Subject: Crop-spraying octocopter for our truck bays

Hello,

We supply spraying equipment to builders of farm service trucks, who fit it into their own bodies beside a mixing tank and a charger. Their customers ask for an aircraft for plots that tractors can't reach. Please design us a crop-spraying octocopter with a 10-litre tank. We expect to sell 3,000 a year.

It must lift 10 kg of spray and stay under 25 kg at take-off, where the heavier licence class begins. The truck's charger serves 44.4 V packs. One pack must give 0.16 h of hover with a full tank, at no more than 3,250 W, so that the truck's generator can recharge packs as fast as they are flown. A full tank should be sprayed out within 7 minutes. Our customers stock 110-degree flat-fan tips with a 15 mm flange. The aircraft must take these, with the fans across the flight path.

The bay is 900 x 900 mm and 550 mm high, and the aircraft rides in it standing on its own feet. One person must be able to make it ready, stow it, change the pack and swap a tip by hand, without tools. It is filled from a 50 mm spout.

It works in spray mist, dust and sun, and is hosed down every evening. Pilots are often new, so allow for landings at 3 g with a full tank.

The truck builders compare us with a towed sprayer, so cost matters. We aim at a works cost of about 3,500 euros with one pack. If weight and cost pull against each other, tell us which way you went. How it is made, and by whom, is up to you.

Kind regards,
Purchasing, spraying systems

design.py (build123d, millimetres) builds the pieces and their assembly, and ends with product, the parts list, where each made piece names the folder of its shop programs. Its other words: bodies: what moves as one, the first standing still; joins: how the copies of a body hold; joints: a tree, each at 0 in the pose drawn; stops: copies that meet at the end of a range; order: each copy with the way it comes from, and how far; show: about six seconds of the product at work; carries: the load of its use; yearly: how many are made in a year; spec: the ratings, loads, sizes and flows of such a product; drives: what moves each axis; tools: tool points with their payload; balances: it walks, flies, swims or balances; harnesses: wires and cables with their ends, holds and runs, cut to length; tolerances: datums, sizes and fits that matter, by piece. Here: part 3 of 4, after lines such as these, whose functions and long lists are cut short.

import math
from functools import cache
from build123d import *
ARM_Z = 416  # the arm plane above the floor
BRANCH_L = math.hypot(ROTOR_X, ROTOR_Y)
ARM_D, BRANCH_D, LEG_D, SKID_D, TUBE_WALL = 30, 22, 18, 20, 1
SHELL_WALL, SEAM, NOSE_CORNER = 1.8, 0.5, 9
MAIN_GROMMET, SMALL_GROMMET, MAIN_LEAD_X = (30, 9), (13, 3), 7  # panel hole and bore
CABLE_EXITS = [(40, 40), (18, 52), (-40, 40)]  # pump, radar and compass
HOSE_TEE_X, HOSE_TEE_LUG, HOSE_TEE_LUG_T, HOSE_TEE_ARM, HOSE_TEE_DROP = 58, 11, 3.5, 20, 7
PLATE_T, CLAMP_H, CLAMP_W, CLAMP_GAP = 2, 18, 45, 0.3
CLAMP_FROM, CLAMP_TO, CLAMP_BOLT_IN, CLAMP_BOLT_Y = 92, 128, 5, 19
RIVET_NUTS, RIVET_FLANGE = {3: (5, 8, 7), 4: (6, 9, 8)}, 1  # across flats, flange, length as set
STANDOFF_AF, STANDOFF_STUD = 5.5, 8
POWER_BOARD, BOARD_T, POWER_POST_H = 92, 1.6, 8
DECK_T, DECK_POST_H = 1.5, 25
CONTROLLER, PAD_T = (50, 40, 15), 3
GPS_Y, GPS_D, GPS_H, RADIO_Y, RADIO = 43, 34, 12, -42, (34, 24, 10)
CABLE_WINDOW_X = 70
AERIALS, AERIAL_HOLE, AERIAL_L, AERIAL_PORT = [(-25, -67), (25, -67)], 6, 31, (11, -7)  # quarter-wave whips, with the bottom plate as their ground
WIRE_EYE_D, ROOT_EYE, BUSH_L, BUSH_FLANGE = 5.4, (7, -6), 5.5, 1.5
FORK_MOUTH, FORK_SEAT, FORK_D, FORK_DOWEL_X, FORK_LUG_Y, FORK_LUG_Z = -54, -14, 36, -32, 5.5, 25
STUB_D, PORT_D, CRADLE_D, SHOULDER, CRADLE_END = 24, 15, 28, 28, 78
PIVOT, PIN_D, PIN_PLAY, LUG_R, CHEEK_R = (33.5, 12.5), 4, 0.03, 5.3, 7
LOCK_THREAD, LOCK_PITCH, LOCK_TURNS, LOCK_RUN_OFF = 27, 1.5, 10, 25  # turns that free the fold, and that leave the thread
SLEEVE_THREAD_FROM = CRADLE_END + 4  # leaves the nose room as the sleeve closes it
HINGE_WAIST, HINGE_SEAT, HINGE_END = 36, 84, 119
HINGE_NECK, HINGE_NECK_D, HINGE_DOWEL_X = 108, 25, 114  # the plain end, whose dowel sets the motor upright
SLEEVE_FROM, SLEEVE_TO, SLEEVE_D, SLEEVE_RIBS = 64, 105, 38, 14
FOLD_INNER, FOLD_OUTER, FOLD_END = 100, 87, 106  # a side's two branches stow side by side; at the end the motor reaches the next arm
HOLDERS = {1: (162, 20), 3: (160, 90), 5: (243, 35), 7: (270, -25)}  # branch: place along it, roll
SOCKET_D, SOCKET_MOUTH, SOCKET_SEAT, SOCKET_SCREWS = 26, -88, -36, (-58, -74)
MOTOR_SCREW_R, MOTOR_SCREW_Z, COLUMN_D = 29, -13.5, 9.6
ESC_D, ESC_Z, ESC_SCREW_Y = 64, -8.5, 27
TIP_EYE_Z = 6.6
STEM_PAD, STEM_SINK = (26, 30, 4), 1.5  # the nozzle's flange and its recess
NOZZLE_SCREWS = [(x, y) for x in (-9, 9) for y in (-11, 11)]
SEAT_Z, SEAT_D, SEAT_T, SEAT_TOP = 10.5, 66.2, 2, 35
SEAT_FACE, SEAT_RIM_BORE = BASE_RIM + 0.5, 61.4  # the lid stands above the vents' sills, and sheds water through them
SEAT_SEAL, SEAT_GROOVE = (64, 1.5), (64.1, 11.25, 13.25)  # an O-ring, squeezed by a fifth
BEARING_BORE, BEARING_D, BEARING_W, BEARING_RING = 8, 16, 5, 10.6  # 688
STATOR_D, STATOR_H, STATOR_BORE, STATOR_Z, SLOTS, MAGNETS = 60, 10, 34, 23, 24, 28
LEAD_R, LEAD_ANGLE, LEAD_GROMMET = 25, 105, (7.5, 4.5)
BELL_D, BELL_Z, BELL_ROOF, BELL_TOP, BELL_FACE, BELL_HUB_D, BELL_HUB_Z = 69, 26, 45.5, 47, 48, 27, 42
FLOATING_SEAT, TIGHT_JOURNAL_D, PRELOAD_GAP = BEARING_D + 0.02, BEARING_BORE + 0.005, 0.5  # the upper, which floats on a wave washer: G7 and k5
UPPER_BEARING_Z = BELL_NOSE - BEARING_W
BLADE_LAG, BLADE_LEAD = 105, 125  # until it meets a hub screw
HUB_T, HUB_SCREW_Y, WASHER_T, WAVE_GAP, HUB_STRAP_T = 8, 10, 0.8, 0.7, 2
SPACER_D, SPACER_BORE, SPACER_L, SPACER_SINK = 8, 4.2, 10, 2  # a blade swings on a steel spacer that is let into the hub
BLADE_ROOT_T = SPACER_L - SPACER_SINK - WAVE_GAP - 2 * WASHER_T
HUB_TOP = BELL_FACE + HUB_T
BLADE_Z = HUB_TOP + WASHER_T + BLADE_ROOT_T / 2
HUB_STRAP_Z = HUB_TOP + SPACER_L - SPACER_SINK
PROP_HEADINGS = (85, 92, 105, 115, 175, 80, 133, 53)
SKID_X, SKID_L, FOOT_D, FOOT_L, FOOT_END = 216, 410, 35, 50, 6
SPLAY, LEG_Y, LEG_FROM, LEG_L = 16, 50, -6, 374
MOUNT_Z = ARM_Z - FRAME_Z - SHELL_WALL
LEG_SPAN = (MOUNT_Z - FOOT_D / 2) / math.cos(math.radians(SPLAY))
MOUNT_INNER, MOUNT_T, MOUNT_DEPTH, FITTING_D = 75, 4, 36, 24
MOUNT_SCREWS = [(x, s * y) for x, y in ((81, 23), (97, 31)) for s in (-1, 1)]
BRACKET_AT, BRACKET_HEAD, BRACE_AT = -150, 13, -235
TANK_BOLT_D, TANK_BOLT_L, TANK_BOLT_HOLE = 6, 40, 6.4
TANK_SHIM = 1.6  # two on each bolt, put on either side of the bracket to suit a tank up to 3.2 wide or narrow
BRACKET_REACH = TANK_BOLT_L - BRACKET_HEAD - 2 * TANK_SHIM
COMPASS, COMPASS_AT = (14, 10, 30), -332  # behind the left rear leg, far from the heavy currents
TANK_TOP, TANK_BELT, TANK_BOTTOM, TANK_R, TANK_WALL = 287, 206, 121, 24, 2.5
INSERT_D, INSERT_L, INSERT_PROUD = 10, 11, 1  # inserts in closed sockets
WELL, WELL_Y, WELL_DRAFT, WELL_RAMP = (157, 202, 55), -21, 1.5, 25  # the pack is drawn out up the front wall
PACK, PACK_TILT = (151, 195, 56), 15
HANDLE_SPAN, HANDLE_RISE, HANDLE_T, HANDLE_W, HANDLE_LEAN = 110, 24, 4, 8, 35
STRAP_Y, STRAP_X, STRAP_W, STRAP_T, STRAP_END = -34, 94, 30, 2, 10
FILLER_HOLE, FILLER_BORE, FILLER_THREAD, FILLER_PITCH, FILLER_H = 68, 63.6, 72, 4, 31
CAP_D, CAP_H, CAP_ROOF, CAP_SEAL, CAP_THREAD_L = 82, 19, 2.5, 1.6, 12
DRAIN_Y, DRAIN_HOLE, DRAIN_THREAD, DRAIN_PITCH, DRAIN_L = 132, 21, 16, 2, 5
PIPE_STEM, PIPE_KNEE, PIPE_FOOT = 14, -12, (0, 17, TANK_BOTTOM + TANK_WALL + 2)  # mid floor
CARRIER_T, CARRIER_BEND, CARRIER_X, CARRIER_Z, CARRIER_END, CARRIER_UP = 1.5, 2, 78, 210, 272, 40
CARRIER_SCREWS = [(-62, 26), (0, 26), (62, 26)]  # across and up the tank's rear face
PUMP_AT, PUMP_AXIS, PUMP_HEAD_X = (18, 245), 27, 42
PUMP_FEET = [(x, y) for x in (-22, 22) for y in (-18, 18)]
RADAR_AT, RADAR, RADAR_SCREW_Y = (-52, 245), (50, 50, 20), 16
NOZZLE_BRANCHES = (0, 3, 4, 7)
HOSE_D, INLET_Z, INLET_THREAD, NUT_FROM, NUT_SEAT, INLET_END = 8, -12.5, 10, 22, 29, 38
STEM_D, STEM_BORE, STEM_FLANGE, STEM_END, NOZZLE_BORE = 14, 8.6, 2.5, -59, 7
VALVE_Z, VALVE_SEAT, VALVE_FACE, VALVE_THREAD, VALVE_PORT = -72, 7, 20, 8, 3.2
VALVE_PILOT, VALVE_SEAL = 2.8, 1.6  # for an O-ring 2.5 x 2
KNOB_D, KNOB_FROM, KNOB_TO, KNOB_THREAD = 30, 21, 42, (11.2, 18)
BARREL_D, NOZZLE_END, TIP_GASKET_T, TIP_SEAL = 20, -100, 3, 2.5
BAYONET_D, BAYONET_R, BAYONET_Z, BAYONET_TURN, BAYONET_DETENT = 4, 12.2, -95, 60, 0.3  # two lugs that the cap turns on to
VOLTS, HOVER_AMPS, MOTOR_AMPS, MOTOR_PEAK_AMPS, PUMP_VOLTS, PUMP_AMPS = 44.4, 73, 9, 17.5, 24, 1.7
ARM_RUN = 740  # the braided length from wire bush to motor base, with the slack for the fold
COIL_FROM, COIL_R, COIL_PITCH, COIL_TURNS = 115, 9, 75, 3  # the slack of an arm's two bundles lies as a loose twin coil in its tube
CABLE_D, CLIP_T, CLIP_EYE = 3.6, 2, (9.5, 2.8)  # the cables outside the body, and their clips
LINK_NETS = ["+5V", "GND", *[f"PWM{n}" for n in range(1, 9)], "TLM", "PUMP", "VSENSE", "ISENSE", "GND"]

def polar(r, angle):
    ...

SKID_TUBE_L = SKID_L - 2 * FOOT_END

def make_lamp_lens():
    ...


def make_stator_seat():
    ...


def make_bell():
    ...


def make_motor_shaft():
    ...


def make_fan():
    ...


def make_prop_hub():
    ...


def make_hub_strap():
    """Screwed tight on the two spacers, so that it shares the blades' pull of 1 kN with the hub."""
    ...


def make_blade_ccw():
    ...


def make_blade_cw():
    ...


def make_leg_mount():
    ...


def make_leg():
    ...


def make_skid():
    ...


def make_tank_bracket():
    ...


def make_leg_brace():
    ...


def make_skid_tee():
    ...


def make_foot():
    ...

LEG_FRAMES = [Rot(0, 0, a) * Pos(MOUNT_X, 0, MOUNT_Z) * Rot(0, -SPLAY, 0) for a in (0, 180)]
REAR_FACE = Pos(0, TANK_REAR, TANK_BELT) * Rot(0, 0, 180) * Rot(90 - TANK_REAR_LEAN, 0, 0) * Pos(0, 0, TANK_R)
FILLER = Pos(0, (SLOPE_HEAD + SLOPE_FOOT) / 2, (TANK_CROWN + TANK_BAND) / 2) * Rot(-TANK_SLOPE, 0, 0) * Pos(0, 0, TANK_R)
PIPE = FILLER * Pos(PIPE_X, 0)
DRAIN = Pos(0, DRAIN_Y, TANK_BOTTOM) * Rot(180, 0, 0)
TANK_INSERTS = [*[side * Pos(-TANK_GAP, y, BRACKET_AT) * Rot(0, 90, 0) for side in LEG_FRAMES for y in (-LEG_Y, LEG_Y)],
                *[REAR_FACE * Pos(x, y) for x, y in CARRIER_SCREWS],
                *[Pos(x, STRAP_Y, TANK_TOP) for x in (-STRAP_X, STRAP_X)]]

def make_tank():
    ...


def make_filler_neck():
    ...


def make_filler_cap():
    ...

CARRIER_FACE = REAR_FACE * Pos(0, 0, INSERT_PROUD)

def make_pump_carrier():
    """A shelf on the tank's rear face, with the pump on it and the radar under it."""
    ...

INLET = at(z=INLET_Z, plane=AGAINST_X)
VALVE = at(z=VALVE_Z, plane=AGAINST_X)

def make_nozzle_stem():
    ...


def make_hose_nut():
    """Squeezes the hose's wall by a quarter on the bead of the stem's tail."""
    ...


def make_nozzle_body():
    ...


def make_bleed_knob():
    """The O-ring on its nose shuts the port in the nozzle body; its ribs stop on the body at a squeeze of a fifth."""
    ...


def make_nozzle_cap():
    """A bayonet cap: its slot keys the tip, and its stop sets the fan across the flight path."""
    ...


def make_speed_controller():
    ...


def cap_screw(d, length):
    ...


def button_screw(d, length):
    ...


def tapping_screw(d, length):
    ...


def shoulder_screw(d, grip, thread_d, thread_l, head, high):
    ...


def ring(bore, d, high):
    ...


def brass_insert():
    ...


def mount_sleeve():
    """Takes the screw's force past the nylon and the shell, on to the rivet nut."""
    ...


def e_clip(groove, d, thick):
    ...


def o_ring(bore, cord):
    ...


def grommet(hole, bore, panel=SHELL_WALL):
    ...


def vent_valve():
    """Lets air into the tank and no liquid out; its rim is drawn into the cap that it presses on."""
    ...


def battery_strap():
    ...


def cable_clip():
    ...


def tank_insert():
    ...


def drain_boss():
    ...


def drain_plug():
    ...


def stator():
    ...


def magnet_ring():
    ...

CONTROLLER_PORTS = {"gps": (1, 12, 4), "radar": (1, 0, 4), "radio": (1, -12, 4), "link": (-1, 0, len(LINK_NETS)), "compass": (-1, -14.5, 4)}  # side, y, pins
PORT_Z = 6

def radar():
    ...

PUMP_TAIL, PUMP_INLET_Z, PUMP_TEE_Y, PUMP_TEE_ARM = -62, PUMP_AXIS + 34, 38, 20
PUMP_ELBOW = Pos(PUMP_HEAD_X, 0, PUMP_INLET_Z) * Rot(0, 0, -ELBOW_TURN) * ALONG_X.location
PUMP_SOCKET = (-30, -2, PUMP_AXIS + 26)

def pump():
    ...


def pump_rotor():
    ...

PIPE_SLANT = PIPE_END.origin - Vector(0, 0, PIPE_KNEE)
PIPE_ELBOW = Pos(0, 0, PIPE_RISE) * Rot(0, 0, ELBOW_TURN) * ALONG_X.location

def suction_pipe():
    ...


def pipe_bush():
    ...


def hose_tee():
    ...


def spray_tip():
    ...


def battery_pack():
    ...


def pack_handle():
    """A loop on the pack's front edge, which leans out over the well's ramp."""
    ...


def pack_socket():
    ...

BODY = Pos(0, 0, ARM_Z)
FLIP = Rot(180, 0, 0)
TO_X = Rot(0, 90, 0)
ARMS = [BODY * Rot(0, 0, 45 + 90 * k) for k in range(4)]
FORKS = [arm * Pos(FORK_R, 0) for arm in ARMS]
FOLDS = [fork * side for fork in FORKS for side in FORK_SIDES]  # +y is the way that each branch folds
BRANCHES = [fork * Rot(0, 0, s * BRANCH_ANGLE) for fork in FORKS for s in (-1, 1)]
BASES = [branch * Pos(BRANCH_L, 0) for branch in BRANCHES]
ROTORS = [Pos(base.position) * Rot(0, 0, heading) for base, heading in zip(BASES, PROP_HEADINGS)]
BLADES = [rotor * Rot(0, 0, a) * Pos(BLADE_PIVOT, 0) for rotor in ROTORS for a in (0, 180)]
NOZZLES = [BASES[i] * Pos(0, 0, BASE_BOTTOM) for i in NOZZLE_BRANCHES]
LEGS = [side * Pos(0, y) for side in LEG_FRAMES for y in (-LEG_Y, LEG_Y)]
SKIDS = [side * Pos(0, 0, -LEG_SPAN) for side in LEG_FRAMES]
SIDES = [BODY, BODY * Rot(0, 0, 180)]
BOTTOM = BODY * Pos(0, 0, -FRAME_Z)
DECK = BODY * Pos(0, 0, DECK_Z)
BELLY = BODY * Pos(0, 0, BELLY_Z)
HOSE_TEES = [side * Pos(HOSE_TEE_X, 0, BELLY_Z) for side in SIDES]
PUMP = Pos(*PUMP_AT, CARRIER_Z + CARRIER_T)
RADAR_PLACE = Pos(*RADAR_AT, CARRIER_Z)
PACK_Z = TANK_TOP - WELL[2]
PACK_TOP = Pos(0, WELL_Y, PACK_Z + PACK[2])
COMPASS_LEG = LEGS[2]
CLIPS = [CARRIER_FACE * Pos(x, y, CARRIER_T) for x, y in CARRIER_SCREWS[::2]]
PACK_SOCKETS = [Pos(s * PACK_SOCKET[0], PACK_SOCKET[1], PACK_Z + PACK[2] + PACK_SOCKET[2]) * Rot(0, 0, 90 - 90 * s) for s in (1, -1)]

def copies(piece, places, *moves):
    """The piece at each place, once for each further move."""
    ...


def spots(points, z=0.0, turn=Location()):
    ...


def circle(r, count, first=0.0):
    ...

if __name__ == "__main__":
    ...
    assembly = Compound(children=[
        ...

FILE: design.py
        *copies(make_lamp_lens(), BASES),  # Lamp lens
        *copies(make_speed_controller(), BASES, Pos(0, 0, ESC_Z)),  # Speed controller
        *copies(tapping_screw(2.2, 6.5), BASES, *spots(circle(ESC_SCREW_Y, 2, 90), ESC_Z + BOARD_T)),  # Controller screw
        *copies(make_stator_seat(), BASES),  # Stator seat

        *copies(o_ring(*SEAT_SEAL), BASES, Pos(0, 0, sum(SEAT_GROOVE[1:]) / 2)),  # Seat seal
        *copies(cap_screw(3, 30), BASES, *spots(circle(MOTOR_SCREW_R, 4, 45), MOTOR_SCREW_Z, FLIP)),  # Motor screw
        *copies(grommet(*LEAD_GROMMET, SEAT_T), BASES, Pos(*polar(LEAD_R, LEAD_ANGLE), SEAT_FACE - SEAT_T)),  # Lead grommet
        *copies(stator(), BASES),  # Stator
        *copies(ring(BEARING_RING + 0.06, BEARING_D, BEARING_W), BASES, Pos(0, 0, SEAT_Z), Pos(0, 0, UPPER_BEARING_Z)),  # Bearing outer ring
        *copies(ring(BEARING_BORE, BEARING_RING, BEARING_W), ROTORS, Pos(0, 0, SEAT_Z), Pos(0, 0, UPPER_BEARING_Z)),  # Bearing inner ring
        *copies(make_motor_shaft(), ROTORS),  # Motor shaft
        *copies(e_clip(6, 12, 0.7), ROTORS, Pos(0, 0, SEAT_Z - 0.75)),  # Shaft clip
        *copies(ring(13.2, BEARING_D - 0.2, PRELOAD_GAP), BASES, Pos(0, 0, UPPER_BEARING_Z - PRELOAD_GAP)),  # Preload washer
        *copies(make_bell(), ROTORS),  # Bell
        *copies(magnet_ring(), ROTORS),  # Magnet ring
        *copies(make_fan(), ROTORS),  # Fan
        *copies(make_prop_hub(), ROTORS, Pos(0, 0, BELL_FACE)),  # Prop hub
        *copies(cap_screw(3, 14), ROTORS, *spots(circle(HUB_SCREW_Y, 2, 90), HUB_TOP)),  # Hub screw
        *copies(ring(SPACER_D + 0.3, 15, WASHER_T), BLADES, Pos(0, 0, HUB_TOP), Pos(0, 0, BLADE_Z + BLADE_ROOT_T / 2)),  # Blade washer
        *copies(ring(SPACER_D + 0.3, 14, WAVE_GAP), BLADES, Pos(0, 0, HUB_STRAP_Z - WAVE_GAP)),  # Wave washer
        *copies(make_blade_ccw(), [b for k, b in enumerate(BLADES) if k % 4 < 2], Pos(0, 0, BLADE_Z)),  # Blade CCW
        *copies(make_blade_cw(), [b for k, b in enumerate(BLADES) if k % 4 > 1], Pos(0, 0, BLADE_Z)),  # Blade CW
        *copies(make_hub_strap(), ROTORS, Pos(0, 0, HUB_STRAP_Z)),  # Hub strap
        *copies(ring(SPACER_BORE, SPACER_D - 0.02, SPACER_L), BLADES, Pos(0, 0, HUB_TOP - SPACER_SINK)),  # Blade spacer
        *copies(button_screw(4, 18), BLADES, Pos(0, 0, HUB_STRAP_Z + HUB_STRAP_T)),  # Blade screw
        *copies(make_leg_mount(), LEG_FRAMES),  # Leg mount
        *copies(mount_sleeve(), SIDES, *spots(MOUNT_SCREWS, MOUNT_Z - ARM_Z)),  # Mount sleeve
        *copies(ring(4.3, 9, 0.8), SIDES, *spots(MOUNT_SCREWS, MOUNT_Z - ARM_Z - MOUNT_T, FLIP)),  # Mount washer
        *copies(button_screw(4, 16), SIDES, *spots(MOUNT_SCREWS, MOUNT_Z - ARM_Z - MOUNT_T - 0.8, FLIP)),  # Mount screw
        *copies(make_leg(), LEGS, Pos(0, 0, LEG_FROM) * TO_X),  # Leg
        *copies(make_tank_bracket(), LEGS, Pos(0, 0, BRACKET_AT)),  # Tank bracket
        *copies(ring(6.4, 12, TANK_SHIM), LEGS, *[Pos(x, 0, BRACKET_AT) * TO_X for x in (-BRACKET_REACH - TANK_SHIM, BRACKET_HEAD)]),  # Tank shim
        *copies(shoulder_screw(TANK_BOLT_D, TANK_BOLT_L, 5, 9.5, 10, 4.5), LEGS, Pos(BRACKET_HEAD + TANK_SHIM, 0, BRACKET_AT) * TO_X),  # Tank bolt
        *copies(make_leg_brace(), LEG_FRAMES, Pos(0, 0, BRACE_AT)),  # Leg brace
        *copies(make_skid_tee(), LEGS, Pos(0, 0, -LEG_SPAN)),  # Skid tee
        *copies(make_skid(), SKIDS, Pos(0, -SKID_TUBE_L / 2) * Rot(0, 0, 90)),  # Skid
        *copies(make_foot(), SKIDS, *[Pos(0, s * SKID_L / 2) * Rot(90 * s, 0, 0) for s in (-1, 1)]),  # Foot
        Location() * make_tank(),  # Tank-1
        *copies(tank_insert(), TANK_INSERTS),  # Tank insert
        DRAIN * drain_boss(),  # Drain boss-1
        DRAIN * drain_plug(),  # Drain plug-1
        FILLER * make_filler_neck(),  # Filler neck-1
        FILLER * Pos(0, 0, FILLER_H + CAP_SEAL + CAP_ROOF - CAP_H) * make_filler_cap(),  # Filler cap-1
        FILLER * Pos(0, 0, FILLER_H + CAP_SEAL - 2) * ring(60, 69, 2),  # Cap gasket-1
        FILLER * Pos(0, 0, FILLER_H + CAP_SEAL) * vent_valve(),  # Vent valve-1
        PIPE * suction_pipe(),  # Suction pipe-1
        PIPE * pipe_bush(),  # Pipe bush-1
        Location() * make_pump_carrier(),  # Pump carrier-1
        *copies(cable_clip(), CLIPS),  # Cable clip
        *copies(button_screw(5, 10), [CARRIER_FACE * Pos(*CARRIER_SCREWS[1], CARRIER_T), *[clip * Pos(0, 0, CLIP_T) for clip in CLIPS]]),  # Carrier screw
        PUMP * pump(),  # Pump-1
        PUMP * pump_rotor(),  # Pump rotor-1
        *copies(button_screw(3, 6), [PUMP], *spots(PUMP_FEET, -CARRIER_T, FLIP)),  # Pump screw
        RADAR_PLACE * radar(),  # Radar-1
        *copies(button_screw(3, 6), [RADAR_PLACE], *spots(circle(RADAR_SCREW_Y, 2, 90), CARRIER_T)),  # Radar screw
        *copies(hose_tee(), HOSE_TEES),  # Hose tee
        *copies(tapping_screw(2.9, 9.5), HOSE_TEES, Pos(-HOSE_TEE_LUG, 0, -HOSE_TEE_LUG_T) * FLIP),  # Tee screw
        *copies(make_nozzle_stem(), NOZZLES),  # Nozzle stem
        *copies(brass_insert(), NOZZLES, *spots(NOZZLE_SCREWS, STEM_SINK, FLIP)),  # Stem insert
        *copies(button_screw(3, 8), NOZZLES, *spots(NOZZLE_SCREWS, -STEM_FLANGE, FLIP)),  # Stem screw
        *copies(make_hose_nut(), NOZZLES, INLET.location),  # Hose nut
        *copies(make_nozzle_body(), NOZZLES),  # Nozzle body
        *copies(make_bleed_knob(), NOZZLES, VALVE.location),  # Bleed knob
        *copies(o_ring(2.5, 2), NOZZLES, VALVE.location * Pos(0, 0, VALVE_SEAT + VALVE_SEAL - 1)),  # Bleed seal
        *copies(ring(10, 18, TIP_GASKET_T), NOZZLES, Pos(0, 0, NOZZLE_END - TIP_SEAL)),  # Tip gasket
        *copies(spray_tip(), NOZZLES, Pos(0, 0, NOZZLE_END - TIP_SEAL)),  # Spray tip
        *copies(make_nozzle_cap(), NOZZLES, Rot(0, 0, BAYONET_TURN / 2)),  # Nozzle cap
        Pos(0, WELL_Y, PACK_Z) * battery_pack(),  # Battery pack-1
        PACK_TOP * Pos(0, HANDLE_W - PACK[1] / 2) * pack_handle(),  # Pack handle-1
        *copies(pack_socket(), PACK_SOCKETS),  # Pack socket
        Pos(0, STRAP_Y, TANK_TOP + INSERT_PROUD) * battery_strap(),  # Battery strap-1
        *copies(button_screw(5, 10), TANK_INSERTS[-2:], Pos(0, 0, INSERT_PROUD + STRAP_T)),  # Strap screw
    ])


def spot(place, x=0.0, y=0.0, z=0.0):
    """A point of that place in the product's frame."""
    return [round(v, 3) for v in (place * Pos(x, y, z)).position]


def way(place, x, y, z):
    return [round(v, 6) for v in ((place * Pos(x, y, z)).position - place.position).normalized()]


def of(unit, *names, each=1):
    """The copies of these pieces that belong to one unit (an arm, a rotor, a nozzle), counted from 0."""
    return [f"{name}-{unit * each + k + 1}" for name in names for k in range(each)]


def every(name, count):
    return of(0, name, each=count)


# ---------------------------------------------------------------- wiring and hoses
# 44.4 V, 73 A in loaded hover and 144 A for seconds: one 12-cell pack with a slow 150 A fuse. Each pole has an XT90 of its own, with a 6 mm2 silicone lead
# (55 A) on each of its two contacts (45 A, 90 A briefly). Pulling either plug isolates the aircraft. The pack's protection pre-charges the capacitors.
# 44.4 V, 9 A in hover and 17.5 A at peak to each 25 A speed controller: a 20 A fuse, then 16 AWG silicone (21 A) through its arm, with command and feedback of speed and current;
# 18 AWG phases to the stator.
# 5 V, 3.5 A from a converter and a 1 A fuse of its own: the flight controller, and through its current-limited ports satellite receiver, compass, radio and radar.
# 24 V, 5 A from a second converter behind a 4 A fuse, for the pump alone: 1.7 A, 4.2 A at its peak, through a slow 3 A fuse, a pulsed transistor and a shunt.
# By the shunt's current the flight controller knows an empty tank or a jammed pump, and stops spraying.
# By the speed controllers' currents it stops a climb after 10 s above 90 A in all, and lands with 15% of the charge left.
# The radio's stick command disarms the drives; speed controllers and pump driver are off without their command.

ABOVE, BELOW = [0, 0, 1], [0, 0, -1]


def end(on, by, place, point, out, row=None, **more):
    return {"on": on, "by": by, "at": spot(place, *point), "out": way(place, *out), **more} | ({"row": way(place, *row)} if row else {})


def hold(place, point, along, **more):
    return {"at": spot(place, *point), "along": way(place, *along), **more}


def led(place, *points):
    return [spot(place, *point) for point in points]


def on_power_board(number, **more):
    return {"board": "Power board-1", "ref": f"J{number}", **more}


def arm_harness(i):
    """Soldered to its controller above the open base; then drawn back, pressed into its two eyes and plugged in. A controller comes out the same way.
    The slack is fed into the inner arm, wound loosely round that of its neighbour, and pays out as the branch folds."""
    seated = "Controller screw-16"
    n, side, arm = i + 1, 1 if i % 2 else -1, ARMS[i // 2]
    coil = [(COIL_FROM + COIL_PITCH * k / 6, *polar(COIL_R * side, 60 * k)) for k in range(6 * COIL_TURNS + 1)]
    through = [*led(arm, *coil),
               *led(BRANCHES[i], (14, 0, 0), (PIVOT[0], 0, 0), (HINGE_END, 0, 0), (BRANCH_L / 2, 0, -3), (BRANCH_L + SOCKET_MOUTH, 0, 4))]
    return {"name": f"Arm {n}", "after": "Clamp nut-16",
            "ends": {"power": on_power_board(n, keyed="numbered sleeve", after=seated), "signal": on_power_board(n + 10, keyed="numbered sleeve", after=seated),
                     "controller": {"board": f"Speed controller-{n}", "ref": "J1", "by": "solder", "out": ABOVE}},
            "holds": {"breakout": hold(arm, (82, ROOT_EYE[0] * side, ROOT_EYE[1]), (1, 0, 0)),
                      "root": hold(arm, (CLAMP_FROM + 2, ROOT_EYE[0] * side, ROOT_EYE[1]), (1, 0, 0), by=f"Wire bush-{i // 2 + 1}", after=seated),
                      "tip": hold(BASES[i], (SOCKET_SEAT + 1.4, 0, TIP_EYE_Z), (1, 0, 0), by=f"Motor base-{n}", after=seated)},
            "runs": [["power", 26.5, "breakout"], {"via": ["signal", 38, "breakout"], "cover": "twisted"}, ["breakout", 12.2, "root"],
                     {"via": ["root", ARM_RUN, *through, "tip"], "cover": "braid"}, ["tip", 21.5, "controller"]],
            "wires": [[f"VBAT{n}>VBAT", "power.2", "controller.1", "AWG16 red silicone", MOTOR_AMPS], ["GND", "power.1", "controller.2", "AWG16 black silicone", MOTOR_AMPS],
                      [f"PWM{n}>PWM", "signal.1", "controller.3", "AWG26 white silicone", 0.01], ["GND", "signal.2", "controller.4", "AWG26 brown silicone", 0.01],
                      ["TLM", "signal.3", "controller.5", "AWG26 yellow silicone", 0.01]]}


def motor_leads(i):
    """Soldered to the controller before that goes into the base."""
    return {"name": f"Motor {i + 1}", "after": "Clamp nut-16",
            "ends": {"controller": {"board": f"Speed controller-{i + 1}", "ref": "J2", "by": "solder", "out": ABOVE},
                     "stator": end(f"Stator-{i + 1}", "lead", BASES[i], (*polar(LEAD_R, LEAD_ANGLE), STATOR_Z - 3), BELOW, (1, 0, 0), pitch=2.4)},
            "runs": [["controller", 85, *led(BASES[i], (6, -6, 3), (-7, -4, 2), (-10, 9, -1), (-6, 20, 2), (*polar(LEAD_R, LEAD_ANGLE), SEAT_Z + 1)), "stator"]],
            "wires": [[f"PH{phase}", f"controller.{k + 1}", f"stator.{k + 1}", f"AWG18 {colour} silicone", MOTOR_AMPS]
                      for k, (phase, colour) in enumerate(zip("ABC", ("yellow", "blue", "black")))]}


FLOOR = Location()
AUTOPILOT = DECK * Pos(0, 0, PAD_T + PORT_Z)


def controller_port(name):
    side, y, pins = CONTROLLER_PORTS[name]
    return end("Flight controller-1", f"JST GH {pins}", AUTOPILOT, (side * CONTROLLER[0] / 2, y, 0), (side, 0, 0), (0, 1, 0), keyed="named sleeve")


def signal_wires(nets, amps):
    colours = {"+5V": "red", "GND": "black"}
    return [[net, f"a.{k + 1}", f"b.{k + 1}", f"AWG28 {colours.get(net, 'grey')}", amps if net in colours else 0.01] for k, net in enumerate(nets)]


def deck_lead(name, port, unit, x, y, nets):
    return {"name": name, "after": "Flight controller-1", "runs": [{"via": ["a", 45, "b"], "cover": "twisted"}], "wires": signal_wires(nets, 0.1),
            "ends": {"a": controller_port(port), "b": end(unit, f"JST GH {len(nets)}", DECK, (x, y, PORT_Z), (1, 0, 0), (0, -1, 0))}}


def aerial_lead(k):
    (x, y), s = AERIALS[k], 1 if k else -1
    return {"name": f"Aerial lead {k + 1}", "after": "Flight controller-1", "runs": [["a", 50, *led(DECK, (x, y + 10, 6)), "b"]],
            "ends": {"a": end("Radio-1", "U.FL", DECK, (s * AERIAL_PORT[0], RADIO_Y + AERIAL_PORT[1], RADIO[2]), ABOVE, exit=[s, 0, 0], keyed="either socket suits"),
                     "b": end(f"Aerial-{k + 1}", "lead", BOTTOM, (x, y, PLATE_T + 2), ABOVE)},
            "cables": [{"kind": "coax", "d": 1.13, "from": "a", "to": "b"}]}


def battery_lead(k, net, colour, pads):
    s = -1 if k else 1
    return {"name": f"Battery lead {colour}", "after": "Board screw-4",
            "ends": {"board": on_power_board(pads, by="solder", out=BELOW),
                     "pack": end(f"Pack socket-{k + 1}", "XT90", PACK_SOCKETS[k], (0, 0, 0), (-1, 0, 0), (0, 1, 0), fitted_in_place=True, after="Strap screw-2",
                                 keyed="plus has the male half, minus the female")},
            "holds": {"belly": hold(BELLY, (s * MAIN_LEAD_X, 0, SHELL_WALL / 2), BELOW, by="Battery grommet-1", after="Lower shell-1")},
            "runs": [["board", 46, "belly", 140, [s * 9, -30, 326], [s * 16, -72, 304], "pack"]],
            "wires": [[net, f"board.{pin}", f"pack.{pin}", f"6 mm2 {colour} silicone", HOVER_AMPS / 2] for pin in (1, 2)]}


def bus_cable(amps):
    cores = (("+5V", "red"), ("CAN_H", "yellow"), ("CAN_L", "green"), ("GND", "black"))
    return [{"kind": "4x0.08 twisted cable", "d": CABLE_D, "from": "a", "to": "b", "cores": [[net, str(k + 1), str(k + 1), colour, amps] for k, (net, colour) in enumerate(cores)]}]


def body_cable_holds(k):
    x = math.copysign(CABLE_WINDOW_X - 7.8, CABLE_EXITS[k][0])
    return {"plate": hold(BOTTOM, (x, 6, -(CABLE_D + 0.2) * (k % 2 + 0.5)), (0, 1, 0), tie="Bottom plate-1"),
            "belly": hold(BELLY, (*CABLE_EXITS[k], SHELL_WALL / 2), BELOW, by=f"Cable grommet-{k + 1}")}


def tank_cable_holds(k, **places):
    """On the tank a cable lies in adhesive clips for polyethylene."""
    stuck = {name: hold(place, (0, 0, CABLE_D / 2 + 0.2), along, by="tape", on="Tank-1") for name, (place, along) in places.items()}
    return body_cable_holds(k) | stuck | {"clip": hold(CLIPS[k], (0, *CLIP_EYE), (1, 0, 0), by=f"Cable clip-{k + 1}")}


def hose(name, a, b, run, **holds):
    return {"name": name, "ends": {"a": a, "b": b}, "holds": holds, "runs": [["a", *run, "b"]],
            "cables": [{"kind": "white PU hose 8x6", "d": HOSE_D, "finish": "#e4e2d4 plastic", "from": "a", "to": "b"}]}


def delivery_hose(k, reach, lengths):
    """From the pump round the tank, and up between the legs in a loop of that reach."""
    s = -1 if k else 1
    to_leg = [(-70, 284, 206), (-128, 250, 176), (-146, 180, 176)] if k else [(135, 256, 218), (150, 196, 184)]
    return hose(f"Delivery hose {k + 1}", end("Pump-1", "fitting", PUMP, (PUMP_HEAD_X + s * PUMP_TEE_ARM, PUMP_TEE_Y, PUMP_AXIS), (s, 0, 0)),
                end(f"Hose tee-{k + 1}", "fitting", HOSE_TEES[k], (HOSE_TEE_ARM, 0, -HOSE_TEE_DROP), (1, 0, 0)),
                [lengths[0], *led(FLOOR, *to_leg, (s * 152, 60, 176)), "brace", lengths[1], *led(FLOOR, (s * reach, -22, 208), (s * (reach - 2), -18, 252), (s * (reach - 24), -8, 302), (s * 118, 0, 338))],
                brace=hold(LEG_FRAMES[k], (-3 * k, 14 * s, BRACE_AT + 7.3 + HOSE_D / 2), (0.4, -s, 0), tie=f"Leg brace-{k + 1}"))


def nozzle_hose(k, dip, bow, lengths):
    """dip: its lowest point by the body; bow: a point along the branch, clear of the blade holder."""
    i = NOZZLE_BRANCHES[k]
    side, tee, arm = 1 if i % 2 else -1, int(k in (1, 2)), ARMS[i // 2]
    return hose(f"Nozzle hose {k + 1}", end(f"Hose tee-{tee + 1}", "fitting", HOSE_TEES[tee], (0, -side * HOSE_TEE_ARM, -HOSE_TEE_DROP), (0, -side, 0)),
                end(f"Nozzle stem-{k + 1}", "fitting", NOZZLES[k], (-INLET_END, 0, INLET_Z), (-1, 0, 0)),
                [lengths[0], *led(arm, (100, 8 * side, dip), (200, 6 * side, dip / 2 - 6)), "fork", lengths[1], *led(BRANCHES[i], (40, 0, -26), bow)],
                fork=hold(FORKS[i // 2], (FORK_DOWEL_X, side, -FORK_LUG_Z - HOSE_D / 2 - 0.3), (1, 0, 0), tie=f"Fork half-{i + 1}"))


harnesses = [
    *map(arm_harness, range(8)), *map(motor_leads, range(8)),
    {"name": "Controller link", "after": "Flight controller-1", "runs": [["a", 23, "b"]], "wires": signal_wires(LINK_NETS, 0.9),
     "ends": {"a": on_power_board(21), "b": controller_port("link")}},
    deck_lead("Satellite lead", "gps", "Satellite receiver-1", GPS_D / 2, GPS_Y, ["+5V", "GPS_TX", "GPS_RX", "GND"]),
    deck_lead("Radio lead", "radio", "Radio-1", RADIO[0] / 2, RADIO_Y, ["+5V", "RC_TX", "RC_RX", "GND"]),
    aerial_lead(0), aerial_lead(1),
    {"name": "Compass cable", "after": "Compass-1", "cables": bus_cable(0.05),
     "ends": {"a": controller_port("compass"), "b": end("Compass-1", "lead", COMPASS_LEG, (0, -LEG_D / 2 - 3, COMPASS_AT + COMPASS[2] / 2), ABOVE)},
     "holds": body_cable_holds(2) | {name: hold(COMPASS_LEG, (0, -(LEG_D + CABLE_D) / 2 - 0.2, z), BELOW, tie="Leg-3")
                                     for name, z in (("upper", -105), ("middle", -192), ("lower", -280))},
     "runs": [["a", 90, *led(BODY, (-50, -18, 14), (-66, -21, -4), (-65, -14, -20)), "plate", 60, *led(BODY, (-54, 26, -30)), "belly",
               140, [-62, 52, 326], [-110, 62, 322], "upper", 88, "middle", 89, "lower", 38, "b"]]},
    {"name": "Radar cable", "after": "Tank bolt-4", "cables": bus_cable(0.3),
     "ends": {"a": controller_port("radar"), "b": end("Radar-1", "M8 4", RADAR_PLACE, (-RADAR[0] / 2 - 5, 0, -RADAR[2] / 2), (-1, 0, 0))},
     "holds": tank_cable_holds(1, top=(Pos(-30, 89, TANK_TOP), (-1, 0.8, 0)), rear=(FILLER * Pos(-58, 0), (0, 1, 0))),
     "runs": [["a", 92, *led(BODY, (50, -6, 14), (66, -19, -4), (65, -14, -22)), "plate", 82, *led(BODY, (48, 22, -24), (24, 42, -34)), "belly",
               102, [10, 58, 318], "top", 64, "rear", 100, [-38, 196, 264], "clip", 135, [-118, 214, 238], [-134, 236, 212], "b"]]},
    {"name": "Pump cable", "after": "Tank bolt-4",
     "ends": {"a": on_power_board(22, fitted_in_place=True), "b": end("Pump-1", "Superseal 2", PUMP, PUMP_SOCKET, (0, -1, 0), (1, 0, 0))},
     "holds": tank_cable_holds(0, top=(Pos(89, 88, TANK_TOP), (0.7, 1, 0)), rear=(TANK_INSERTS[1] * Pos(-10, 110), (0.4, 1, 0))),
     "runs": [["a", 108, *led(BODY, (39, 0, 16), (51, -1, 23), (64, -7, 15), (70, -17, -4), (69, -11, -20)), "plate", 60, *led(BODY, (54, 26, -30)), "belly",
               112, [62, 48, 316], "top", 93, [114, 122, 278], "rear", 98, [112, 202, 244], "clip", 90, "b"]],
     "cables": [{"kind": "2x0.5 cable", "d": CABLE_D, "from": "a", "to": "b",
                 "cores": [["PUMP_HIGH", "1", "1", "red", PUMP_AMPS], ["PUMP_LOW", "2", "2", "black", PUMP_AMPS]]}]},
    battery_lead(0, "GND", "black", 20), battery_lead(1, "VBAT", "red", 19),
    hose("Suction hose", end("Suction pipe-1", "fitting", PIPE * PIPE_ELBOW, (0, 0, HOSE_TEE_ARM), ABOVE),
         end("Pump-1", "fitting", PUMP * PUMP_ELBOW, (0, 0, PUMP_TEE_ARM), ABOVE), [84]),
    delivery_hose(0, 182, (340, 258)), delivery_hose(1, 172, (450, 244)),
    nozzle_hose(0, -64, (220, 0, -64), (306, 439)), nozzle_hose(1, -64, (160, -32, -46), (306, 443)),
    nozzle_hose(2, -86, (220, 0, -32), (320, 431)), nozzle_hose(3, -62, (270, 20, -35), (306, 431)),
]

# ---------------------------------------------------------------- pieces

def thread(male, d, pitch, start, end):
    return {"male": male, "d": d, "pitch": pitch, "from": list(start), "to": list(end)}


NYLON, CARBON = ("PA6-GF30", "#26282a plastic"), ("aluminium 7075-T6", "#2c2e31 paint")
WHITE, ACETAL, BLACK = ("ASA", "#f4f4f1 plastic"), ("acetal (POM)", "#1e1f21 plastic"), "#202225 paint"
RUBBER = ("rubber EPDM", "black rubber")
MADE = {
    "Bottom plate": CARBON, "Top plate": CARBON, "Deck": CARBON, "Inner arm": CARBON, "Branch": CARBON, "Leg": CARBON, "Skid": CARBON,
    "Arm clamp": ("aluminium 6061-T6", BLACK), "Bell": ("aluminium A380", BLACK), "Prop hub": ("aluminium 6061-T6", BLACK),
    "Hub strap": ("aluminium 6061-T6", BLACK), "Pump carrier": ("aluminium 5052-H32", BLACK),
    "Hinge end": ("aluminium A380", BLACK), "Stator seat": ("aluminium A380", "aluminium"),
    "Hinge pin": ("stainless steel 304", "stainless steel"), "Motor shaft": ("stainless steel 420", "stainless steel"),
    "Upper shell": WHITE, "Lower shell": WHITE, "Grille": ("ASA", "#242523 plastic"), "Lamp lens": ("PC", "#e8e8e4 plastic"),
    "Fork half": NYLON, "Lock sleeve": NYLON, "Motor base": NYLON, "Fan": NYLON, "Blade CCW": NYLON, "Blade CW": NYLON,
    "Leg mount": NYLON, "Tank bracket": NYLON, "Leg brace": NYLON, "Skid tee": NYLON,
    "Arm collar": RUBBER, "Wire bush": RUBBER, "Foot": ("rubber EPDM", "#4a4846 plastic"),
    "Shell gasket": ("foam", "#dcdcda plastic"), "Air filter": ("foam", "#101010 plastic"), "Damping pad": ("foam", "#505050 plastic"),
    "Blade holder": ("foam", "#2e2f2a plastic"),  # closed-cell EVA, 100 kg/m3, modulus 0.6 MPa: holds 13 N at a motor, comes off with 30 N
    "Tank": ("HDPE", "#e9ebe3 plastic"), "Filler neck": ("HDPE", "#e9ebe3 plastic"), "Filler cap": ("PP", "#3a3e40 plastic"),
    "Nozzle stem": ACETAL, "Hose nut": ACETAL, "Nozzle body": ACETAL, "Bleed knob": ACETAL, "Nozzle cap": ("acetal (POM)", "#e2521e plastic"),
    "Speed controller": ("FR4", "green"), "Power board": ("FR4", "green"),
}
MOTOR = "frameless outrunner motor 6010, 24 slots, 28 magnets, 130 rpm/V, 44.4 V 770 W"
PUMP_UNIT = "sealed diaphragm pump with motor 24 V 40 W, 1.7 L/min at 4 bar, with 4.5 bar bypass valve, rubber feet, push-in ports and Superseal socket"
BATTERY = "hard-cased lithium polymer pack 12S 44.4 V 12 Ah with slow 150 A fuse, protection with anti-spark pre-charge, thermistor, pull loop and an XT90 socket for each pole"
DRAIN_FITTING = "spin-weld tank drain M16 with self-sealing screw plug"
PICKUP = "tank suction pipe with sealing bush, push-in elbow and 50 mesh strainer"
BLACK_A2, BRIGHT_A2, VITON = ("blackened steel", "stainless steel 304"), ("stainless steel", "stainless steel 304"), ("black rubber", "rubber FKM")
BOUGHT = {  # what it is sold as, finish, and for units their material and grams
    **dict.fromkeys(("Arm dowel", "Fork dowel", "Hinge dowel"), ("ISO2338 3x4", "stainless steel")),
    "Base screw": ("ISO4762 M3x6", *BLACK_A2), "Clamp bolt": ("ISO4762 M3x45", *BLACK_A2), "Fork bolt": ("ISO4762 M3x16", *BLACK_A2),
    "Crotch bolt": ("ISO4762 M3x20", *BLACK_A2), "Crotch washer": ("ISO7089 M3", *BLACK_A2),
    **dict.fromkeys(("Clamp nut", "Fork nut", "Crotch nut", "Standoff nut"), ("ISO10511 M3", *BLACK_A2)),
    **dict.fromkeys(("Base insert", "Stem insert"), ("INSERT M3x4", "brass")),
    "Mount nut": ("hexagon rivet nut M4, flat head", *BRIGHT_A2, 1.5), "Cover nut": ("hexagon rivet nut M3, flat head", *BRIGHT_A2, 1),
    "Mount sleeve": ("knurled headed compression limiter 4.3 x 6 x 4", *BRIGHT_A2, 0.7), "Tank shim": ("ISO7089 M6", "stainless steel"),
    "Board standoff": ("hexagon standoff M3 x 6, male and female", *BRIGHT_A2, 1.4), "Deck standoff": ("hexagon standoff M3 x 23, male and female", *BRIGHT_A2, 4.9),
    **dict.fromkeys(("Board screw", "Pump screw", "Radar screw"), ("ISO7380 M3x6", "stainless steel")), "Cover screw": ("ISO7380 M3x10", "stainless steel"),
    **dict.fromkeys(("Grille screw", "Controller screw"), ("TAPPING 2.2x6.5", *BLACK_A2)),
    **dict.fromkeys(("Carrier screw", "Strap screw"), ("ISO7380 M5x10", "stainless steel")),
    "Motor screw": ("ISO4762 M3x30", "stainless steel"), "Hub screw": ("ISO4762 M3x14", "stainless steel"),
    "Mount screw": ("ISO7380 M4x16", "stainless steel"), "Mount washer": ("ISO7089 M4", "stainless steel"),
    "Tee screw": ("TAPPING 2.9x9.5", "stainless steel"), "Stem screw": ("ISO7380 M3x8", "stainless steel"),
    "Pin clip": ("DIN6799 3.2", "stainless steel"), "Shaft clip": ("DIN6799 6", "stainless steel"),
    "Fold seal": ("ORING 15x2", *VITON), "Seat seal": ("ORING 64x1.5", *VITON), "Bleed seal": ("ORING 2.5x2", *VITON),
    **dict.fromkeys(("Bearing outer ring", "Bearing inner ring"), ("BEARING 688", "stainless steel")),  # sealed on both sides, clearance C3
    "Preload washer": ("bearing wave washer 13.2 x 15.8, 1.5 high when free, 20 N at 0.5", "stainless steel", "stainless spring steel 301", 0.1),
    "Wave washer": ("wave spring washer 8.3 x 14, 1.8 high when free, 45 N at 0.7", "stainless steel", "stainless spring steel 301", 0.2),
    "Blade screw": ("ISO7380 M4x18", "blackened steel", "alloy steel 42CrMo4"),  # class 10.9, black zinc flake, with locking patch, 2.5 N m
    "Blade spacer": ("steel spacer 4.2 x 8 x 10", *BRIGHT_A2, 2.9),
    "Tank bolt": ("shoulder screw 6 x 40, M5, to ISO 7379", "stainless steel", "stainless steel 304", 13),
    "Blade washer": ("nylon washer 8.3 x 15 x 0.8", "#303030 plastic", "PA6", 0.1),
    "Battery strap": ("webbing strap 30 mm with side-release buckle and two metal eyelets", "#1c1c1c plastic", "PA6", 20),
    "Vent valve": ("umbrella valve 12 mm", *VITON, 0.3),
    "Lead grommet": ("sealing grommet 7.5, for three leads of 2.3", "black rubber", "rubber EPDM", 0.5), "Cable clip": ("nylon P-clip 3.5 mm, for M5", "#1c1c1c plastic", "PA6", 0.5),
    "Tank insert": ("blind knurled heat-set insert M5, 10 x 12, barbed for polyethylene", "stainless steel", "stainless steel 316", 5),
    "Drain boss": (DRAIN_FITTING, "#e9ebe3 plastic", "HDPE", 2), "Drain plug": (DRAIN_FITTING, "#e9ebe3 plastic", "PP", 4),
    "Battery grommet": ("slit rubber grommet 30, for two pairs of leads", "black rubber", "rubber EPDM", 4),
    "Cable grommet": ("slit rubber grommet 13, for a cable of 3.5", "black rubber", "rubber EPDM", 1),
    "Cap gasket": ("flat rubber gasket 69 x 60 x 2", *VITON, 4), "Tip gasket": ("flat rubber gasket 18 x 10 x 3", *VITON, 1),
    "Stator": (MOTOR, "copper", "copper", 130), "Magnet ring": (MOTOR, "steel", "steel", 52),
    "Pump": (PUMP_UNIT, "#1c1c1c plastic", "PP", 230), "Pump rotor": (PUMP_UNIT, "steel", "steel", 90),
    "Battery pack": (BATTERY, "#3c3f44 plastic", "PC", 3678), "Pack socket": (BATTERY, "#f2b81e plastic", "PA6", 8),
    "Pack handle": (BATTERY, "#ee8a1c plastic", "PA6", 6),
    "Flight controller": ("flight controller 5 V 2 W with inertial unit, barometer and current-limited ports", "#44474c paint", "aluminium", 46),
    "Satellite receiver": ("satellite receiver 5 V 0.4 W", "#1c1c1c plastic", "ABS", 18),
    "Compass": ("potted compass module 5 V 0.2 W, CAN, with tube saddle", "#1c1c1c plastic", "ASA", 6),

    "Aerial": ("whip aerial 2.4 GHz with push-in foot and coax lead", "black rubber", "TPE", 1),
    "Radio": ("radio receiver 2.4 GHz 5 V 0.5 W with two aerial sockets", "#1c1c1c plastic", "ABS", 12),
    "Radar": ("radar altimeter 24 GHz 5 V 1.5 W, sealed, with M8 socket", "#1c1c1c plastic", "PC", 70),
    "Suction pipe": (PICKUP, "#1c1c1c plastic", "PP", 14), "Pipe bush": (PICKUP, *VITON, 6),
    "Hose tee": ("push-in tee for 8 mm hose, with mounting lug", "#e6e4d8 plastic", "acetal (POM)", 9),
    "Spray tip": ("flat fan spray tip 110-01, 0.43 L/min at 3.6 bar, with strainer and 0.35 bar anti-drip valve", "#e87a1e plastic", "acetal (POM)", 2),
}
THREADS = {
    "Hinge end": [thread(True, LOCK_THREAD, LOCK_PITCH, (HINGE_NECK, 0, 0), (CRADLE_END + 3.2, 0, 0))],
    "Lock sleeve": [thread(False, LOCK_THREAD, LOCK_PITCH, (0, 0, SLEEVE_THREAD_FROM - SLEEVE_FROM), (0, 0, SLEEVE_TO - SLEEVE_FROM))],
    "Filler neck": [thread(True, FILLER_THREAD, FILLER_PITCH, (0, 0, FILLER_H), (0, 0, FILLER_H - CAP_H + 1))],
    "Filler cap": [thread(False, FILLER_THREAD, FILLER_PITCH, (0, 0, 0), (0, 0, CAP_THREAD_L))],
    "Nozzle stem": [thread(True, INLET_THREAD, 1, (-NUT_SEAT, 0, INLET_Z), (0.5 - NUT_FROM, 0, INLET_Z))],
    "Hose nut": [thread(False, INLET_THREAD, 1, (0, 0, NUT_FROM), (0, 0, NUT_SEAT))],
    "Nozzle body": [thread(False, VALVE_THREAD, 1, (3 - VALVE_FACE, 0, VALVE_Z), (-VALVE_SEAT - 3, 0, VALVE_Z))],
    "Bleed knob": [thread(True, VALVE_THREAD, 1, *[(0, 0, z) for z in KNOB_THREAD])],
    **{name: [thread(False, d, pitch, (0, 0, -RIVET_FLANGE), (0, 0, RIVET_NUTS[d][2]))] for name, d, pitch in (("Mount nut", 4, 0.7), ("Cover nut", 3, 0.5))},
    **{name: [thread(True, 3, 0.5, (0, 0, 0), (0, 0, -STANDOFF_STUD)), thread(False, 3, 0.5, (0, 0, high - PLATE_T), (0, 0, high - PLATE_T - 5))]
       for name, high in (("Board standoff", POWER_POST_H), ("Deck standoff", DECK_POST_H))},
    **{name: [thread(name == "Drain plug", DRAIN_THREAD, DRAIN_PITCH, (0, 0, DRAIN_L), (0, 0, -TANK_WALL))] for name in ("Drain boss", "Drain plug")},
    "Tank bolt": [thread(True, 5, 0.8, *[(0, 0, -TANK_BOLT_L - z) for z in (0, 9.5)])],
    "Tank insert": [thread(False, 5, 0.8, (0, 0, INSERT_PROUD), (0, 0, 1.5 - INSERT_L))],
    "Pump": [thread(False, 3, 0.5, (x, y, 0), (x, y, 8)) for x, y in PUMP_FEET],
    "Radar": [thread(False, 3, 0.5, (0, y, 0), (0, y, -7)) for y in (-RADAR_SCREW_Y, RADAR_SCREW_Y)],
}
pieces = {name: {"folder": name.lower().replace(" ", "_"), "material": material, "finish": finish} for name, (material, finish) in MADE.items()}
pieces |= {name: dict(zip(("bought", "finish", "material", "grams"), facts)) for name, facts in BOUGHT.items()}
for name, listed in THREADS.items():
    pieces[name]["threads"] = listed

# ---------------------------------------------------------------- bodies, joins and joints

bodies, joins, joints, stops, drives = {"frame": []}, [], [], [], []


def blade_names(i):
    return [f"Blade {'CW' if i % 2 else 'CCW'}-{i // 2 * 2 + k}" for k in (1, 2)]


def holder_way(i):
    return way(BRANCHES[i] * Rot(HOLDERS[i][1], 0, 0), 0, 0, -1)


def stowed(i):
    """Joint values that lay a rotor's two blades back along its branch; those of an inner branch lean toward the body."""
    x, y, _ = way(BRANCHES[i], 1, 0, 0)
    turn = (math.degrees(math.atan2(y, x)) + (90 if i % 2 else 110) - PROP_HEADINGS[i]) * (-1 if i % 2 else 1) % 360
    return {f"rotor {i + 1}": round(turn, 1), f"blade {i + 1}a": 90, f"blade {i + 1}b": -90}


for i in range(8):
    n, arm = i + 1, i // 2 + 1
    bodies[f"branch {n}"] = [*of(i, "Hinge end", "Hinge dowel", "Branch", "Motor base", "Lamp lens", "Speed controller", "Stator seat", "Seat seal", "Lead grommet", "Stator"),
                             *of(i, "Base insert", "Base screw", "Controller screw", "Bearing outer ring", each=2), *of(i, "Motor screw", each=4), *of(i, "Preload washer")]
    bodies[f"sleeve {n}"] = of(i, "Lock sleeve")
    bodies[f"rotor {n}"] = [*of(i, "Bell", "Magnet ring", "Fan", "Motor shaft", "Shaft clip", "Prop hub", "Hub strap"),
                            *of(i, "Bearing inner ring", "Hub screw", "Blade spacer", "Blade screw", "Wave washer", each=2), *of(i, "Blade washer", each=4)]
    joins += [[*of(i, a, b), how] for a, b, how in (("Branch", "Hinge end", "glue"), ("Branch", "Motor base", "glue"), ("Lamp lens", "Motor base", "glue"),
                                                    ("Stator", "Stator seat", "glue"), ("Magnet ring", "Bell", "glue"), ("Fan", "Bell", "glue"),
                                                    ("Hinge dowel", "Hinge end", "glue"))]
    joins.append([*of(i, "Motor shaft", "Bell"), "press"])  # to a depth stop, with retaining compound (Loctite 648) in the degreased bore, cured before the bearing goes on
    joins += [[name, f"Motor base-{n}", "press"] for name in of(i, "Base insert", each=2)]  # knurled and set hot
    joins += [[f"Bearing outer ring-{2 * n - 1}", f"Stator seat-{n}", "press"], [f"Bearing inner ring-{2 * n}", f"Motor shaft-{n}", "press"]]
    joints += [
        {"name": f"fold {n}", "type": "hinge", "on": "frame", "moves": f"branch {n}", "at": spot(FOLDS[i], *PIVOT), "axis": way(FOLDS[i], 0, 0, 1), "range": [0, FOLD_END],
         "after": {f"sleeve {n}": 360 * LOCK_TURNS, **stowed(i), **stowed((i + (1 if i % 2 else -1)) % 8)}, "holds_by": [f"Lock sleeve-{n}", f"Fork half-{n}"]},
        {"name": f"sleeve {n}", "type": "screw", "on": f"branch {n}", "moves": f"sleeve {n}", "at": spot(BRANCHES[i], SLEEVE_TO), "axis": way(BRANCHES[i], 1, 0, 0),
         "pitch": LOCK_PITCH, "range": [0, 360 * LOCK_RUN_OFF], "comes_out": True},
        {"name": f"rotor {n}", "type": "hinge", "on": f"branch {n}", "moves": f"rotor {n}", "at": spot(BASES[i], z=STATOR_Z), "axis": [0, 0, -1 if i % 2 else 1]}]
    stops += [{"joint": f"fold {n}", "at": 0, "between": [f"Hinge end-{n}", f"Fork half-{n}"]},
              {"joint": f"sleeve {n}", "at": 0, "between": [f"Lock sleeve-{n}", f"Fork half-{n}"]}]
    drives.append({"joint": f"rotor {n}", "by": of(i, "Stator", "Magnet ring"), "rated": 0.7, "peak": 1.2, "speed": 5000 * 6})
    for letter, blade_name, place, washer in zip("ab", blade_names(i), BLADES[2 * i:], of(i, "Blade washer", each=4)[1::2]):
        bodies[f"blade {n}{letter}"] = [blade_name]
        joints.append({"name": f"blade {n}{letter}", "type": "hinge", "on": f"rotor {n}", "moves": f"blade {n}{letter}", "at": spot(place, z=BLADE_Z),
                       "axis": [0, 0, 1], "range": [-BLADE_LEAD, BLADE_LAG] if i % 2 else [-BLADE_LAG, BLADE_LEAD], "holds_by": [washer, blade_name]})
    if i in HOLDERS:
        bodies[f"holder {arm}"] = [f"Blade holder-{arm}"]
        joints.append({"name": f"holder {arm}", "type": "slide", "on": f"branch {n}", "moves": f"holder {arm}", "at": spot(BRANCHES[i], HOLDERS[i][0]),
                       "axis": holder_way(i), "range": [0, 40], "loose": True, "holds_by": [f"Blade holder-{arm}", f"Branch-{n}"]})

for k, i in enumerate(NOZZLE_BRANCHES):
    bodies[f"branch {i + 1}"] += [*of(k, "Nozzle stem", "Hose nut", "Nozzle body", "Tip gasket", "Spray tip", "Nozzle cap"),
                                  *of(k, "Stem insert", "Stem screw", each=4)]
    bodies[f"bleed knob {k + 1}"] = of(k, "Bleed knob", "Bleed seal")
    joins += [[name, f"Motor base-{i + 1}", "press"] for name in of(k, "Stem insert", each=4)]  # knurled and set hot
    joins += [[*of(k, "Bleed seal", "Bleed knob"), "press"], [*of(k, "Nozzle cap", "Nozzle body"), "snap"],
              [*of(k, "Nozzle body", "Nozzle stem"), "weld"]]
    joints.append({"name": f"bleed {k + 1}", "type": "screw", "on": f"branch {i + 1}", "moves": f"bleed knob {k + 1}", "at": spot(NOZZLES[k], -VALVE_FACE, 0, VALVE_Z),
                   "axis": way(NOZZLES[k], -1, 0, 0), "pitch": 1, "range": [0, 2520], "comes_out": True})
    stops.append({"joint": f"bleed {k + 1}", "at": 0, "between": of(k, "Bleed knob", "Nozzle body")})

bodies |= {"pump shaft": ["Pump rotor-1"], "filler cap": ["Filler cap-1", "Cap gasket-1", "Vent valve-1"]}
joints += [{"name": "pump", "type": "hinge", "on": "frame", "moves": "pump shaft", "at": spot(PUMP, z=PUMP_AXIS), "axis": [1, 0, 0]},
           {"name": "filler cap", "type": "screw", "on": "frame", "moves": "filler cap", "at": spot(FILLER, z=FILLER_H), "axis": way(FILLER, *ABOVE),
            "pitch": FILLER_PITCH, "range": [0, 1440], "comes_out": True}]
drives.append({"joint": "pump", "by": ["Pump-1", "Pump rotor-1"], "rated": 0.08, "peak": 0.2, "speed": 3000 * 6})
for k in range(4):
    joins += [[*of(k, "Fork half", each=2), "glue"], *[[half, f"Inner arm-{k + 1}", "glue"] for half in of(k, "Fork half", each=2)],
              *[[*of(i, "Fork dowel", "Fork half"), "glue"] for i in (2 * k, 2 * k + 1)], [*of(k, "Wire bush", "Inner arm"), "press"],
              [f"Arm dowel-{k + 1}", f"Arm clamp-{2 * k + 1}", "press"], [f"Shell gasket-{k + 1}", "Lower shell-1", "glue"],
              [*of(k, "Leg", "Skid tee"), "glue"], *[[f"Leg-{k + 1}", other, "glue"] for other in of(k // 2, "Leg mount", "Leg brace")],
              [f"Skid tee-{k + 1}", f"Skid-{k // 2 + 1}", "glue"], [f"Foot-{k + 1}", f"Skid-{k // 2 + 1}", "press"]]
joins += [[name, "Bottom plate-1", "press"] for name in every("Aerial", 2)]
joins += [[name, f"Leg mount-{k // 4 + 1}", "press"] for k, name in enumerate(every("Mount sleeve", 8))]
joins += [[name, "Bottom plate-1", "crimp"] for name in every("Mount nut", 8)]
joins += [[name, "Top plate-1", "crimp"] for name in every("Cover nut", 4)]
joins += [[name, "Tank-1", "press"] for name in every("Tank insert", len(TANK_INSERTS))]  # knurled and set hot, as the rotational moulder takes no inserts
joins += [[name, "Deck-1", "glue"] for name in ("Damping pad-1", "Satellite receiver-1", "Radio-1")]  # these and the flight controller by adhesive tape
joins += [["Flight controller-1", "Damping pad-1", "glue"], ["Battery grommet-1", "Lower shell-1", "press"],
          ["Pipe bush-1", "Tank-1", "press"], ["Suction pipe-1", "Pipe bush-1", "press"], ["Cap gasket-1", "Filler cap-1", "press"],
          ["Vent valve-1", "Filler cap-1", "press"], ["Compass-1", "Leg-3", "glue"],
          ["Filler neck-1", "Tank-1", "weld"], ["Drain boss-1", "Tank-1", "weld"]]  # spin welds

# ---------------------------------------------------------------- order of assembly
# Machine screws without a lock nut or patch are set with a thread locker that suits plastics; it is listed as no join
# Each landing gear is bonded in a jig whose pins pass through the brackets' and the legs' bolt holes
# Each finished bell is balanced with putty to G 6.3, and blades are paired within 0.05 g; neither is listed as a step

def put(names, side=None, travel=30):
    return {"put": [names] if isinstance(names, str) else names} | ({"from": side, "travel": travel} if side else {})


def group(name, steps, side, travel):
    return [{"group": name, "steps": steps}, put("@" + name, side, travel)]


def branch_steps(i):
    out = way(BRANCHES[i], 1, 0, 0)
    steps = [put(of(i, "Hinge end")), put(of(i, "Lock sleeve"), out, 60), put(of(i, "Branch"), out, 40), put(of(i, "Hinge dowel"), way(FOLDS[i], *BELOW)),
             put(of(i, "Motor base"), out, 60), put(of(i, "Base insert", each=2), BELOW), put(of(i, "Base screw", each=2), BELOW), put(of(i, "Lamp lens"), out)]
    return [put(of(i, "Fold seal"), out, 60), *group(f"branch {i + 1}", steps, out, 60), put(of(i, "Hinge pin"), ABOVE, 40),
            put(of(i, "Pin clip"), way(BRANCHES[i], -1, 0, 0), 8)]


def motor_steps(i):
    outer, inner = of(i, "Bearing outer ring", each=2), of(i, "Bearing inner ring", each=2)
    bell = [put(of(i, "Bell")), put(of(i, "Motor shaft"), BELOW), put([outer[1], inner[1]], BELOW, 35),
            put(of(i, "Fan"), BELOW, 45), put(of(i, "Magnet ring"), BELOW, 35)]
    steps = [put(of(i, "Stator seat")), put(of(i, "Lead grommet", "Seat seal"), BELOW), put([outer[0], inner[0]], BELOW),
             put(of(i, "Stator", "Preload washer"), ABOVE), *group(f"bell {i + 1}", bell, ABOVE, 40), put(of(i, "Shaft clip"), way(ROTORS[i], -1, 0, 0), 45)]
    return [*group(f"motor {i + 1}", steps, ABOVE, 40), put(of(i, "Motor screw", each=4), BELOW, 40)]


def propeller_steps(i):
    washers = of(i, "Blade washer", each=4)
    return [put(of(i, "Prop hub"), ABOVE), put(of(i, "Hub screw", "Blade spacer", each=2), ABOVE), put(washers[::2], ABOVE), put(blade_names(i), ABOVE),
            put(washers[1::2], ABOVE), put(of(i, "Wave washer", each=2), ABOVE), put(of(i, "Hub strap"), ABOVE), put(of(i, "Blade screw", each=2), ABOVE)]


def arm_steps(k):
    inward, right, left = (way(ARMS[k], *side) for side in ((-1, 0, 0), (0, -1, 0), (0, 1, 0)))
    washers = of(k, "Crotch washer", each=4)
    steps = [put(of(k, "Inner arm")), put(of(k, "Arm collar"), inward, 60), put(of(k, "Wire bush"), inward),
             *[put(of(2 * k + j, name), side) for name in ("Fork half", "Fork dowel") for j, side in enumerate((right, left))],
             put(of(k, "Fork bolt", each=4), right, 17), put(of(k, "Fork nut", each=4), left, 10),
             put(washers[:2], right, 10), put(of(k, "Crotch bolt", each=2), right, 21), put(washers[2:], left, 10), put(of(k, "Crotch nut", each=2), left, 10),
             *branch_steps(2 * k), *branch_steps(2 * k + 1)]
    return group(f"arm {k + 1}", steps, ABOVE, 60)


def gear_steps(k):
    down, along, feet = way(LEG_FRAMES[k], 0, 0, -1), way(LEG_FRAMES[k], 0, 1, 0), of(k, "Foot", each=2)
    steps = [put(of(k, "Leg mount")), put(of(k, "Mount sleeve", each=4), ABOVE), put(of(k, "Leg", each=2), down, 40),
             put(of(k, "Tank bracket", each=2), down, 250), put(of(k, "Leg brace"), down, 170),
             put(of(k, "Skid tee", each=2), down, 40), put(of(k, "Skid"), along, 300), put(feet[0], [-v for v in along], 50), put(feet[1], along, 50)]
    return [*group(f"landing gear {k + 1}", steps, BELOW, 60), *[put(of(k, name, each=4), BELOW) for name in ("Mount washer", "Mount screw")]]


def nozzle_steps(k):
    inward, outward = (way(NOZZLES[k], s, 0, 0) for s in (-1, 1))
    holder = [put(of(k, "Nozzle stem")), put(of(k, "Nozzle body"), BELOW)]
    cap, fitting = group(f"nozzle cap {k + 1}", [put(of(k, "Nozzle cap")), put(of(k, "Spray tip"), ABOVE, 40), put(of(k, "Tip gasket"), ABOVE)], BELOW, 30)
    return [*group(f"nozzle {k + 1}", holder, BELOW, 30), put(of(k, "Stem screw", each=4), BELOW, 12), put(of(k, "Hose nut"), inward, 20),
            *group(f"bleed knob {k + 1}", [put(of(k, "Bleed knob")), put(of(k, "Bleed seal"), outward)], inward, 20),
            cap, fitting | {"turn": {"at": spot(NOZZLES[k], z=BAYONET_Z), "axis": ABOVE, "angle": -BAYONET_TURN}}]


def tank_steps():
    behind = way(REAR_FACE, 0, 0, 1)
    carrier = [put("Pump carrier-1"), put("Radar-1", BELOW), put(every("Radar screw", 2), ABOVE)]
    out, slant = Vector(way(PIPE, *ABOVE)), Vector(way(PIPE, *-PIPE_SLANT))
    steps = [put("Tank-1"), *[put(f"Tank insert-{k + 1}", way(place, *ABOVE), 20) for k, place in enumerate(TANK_INSERTS)],
             put("Filler neck-1", list(out)), put(["Drain boss-1", "Drain plug-1"], BELOW),
             {"put": ["Suction pipe-1", "Pipe bush-1"], "path": [list(out * -PIPE_KNEE), list(slant * PIPE_SLANT.length * 1.05)]},
             *group("carrier", carrier, behind, 30), put(every("Cable clip", 2), behind),
             put(every("Carrier screw", 3), behind), put(["Pump-1", "Pump rotor-1"], ABOVE, 70), put(every("Pump screw", 4), BELOW)]
    bolts = [put(names, way(LEG_FRAMES[k], 1, 0, 0), 60) for k in range(2) for names in (of(k, "Tank shim", each=4)[1::2], of(k, "Tank bolt", each=2))]
    shims = [put(f"Tank shim-{2 * k + 1}", way(leg, 0, 1 if k % 2 else -1, 0)) for k, leg in enumerate(LEGS)]
    return [*group("tank", steps, [0, 1, 0], 320), *shims, *bolts]
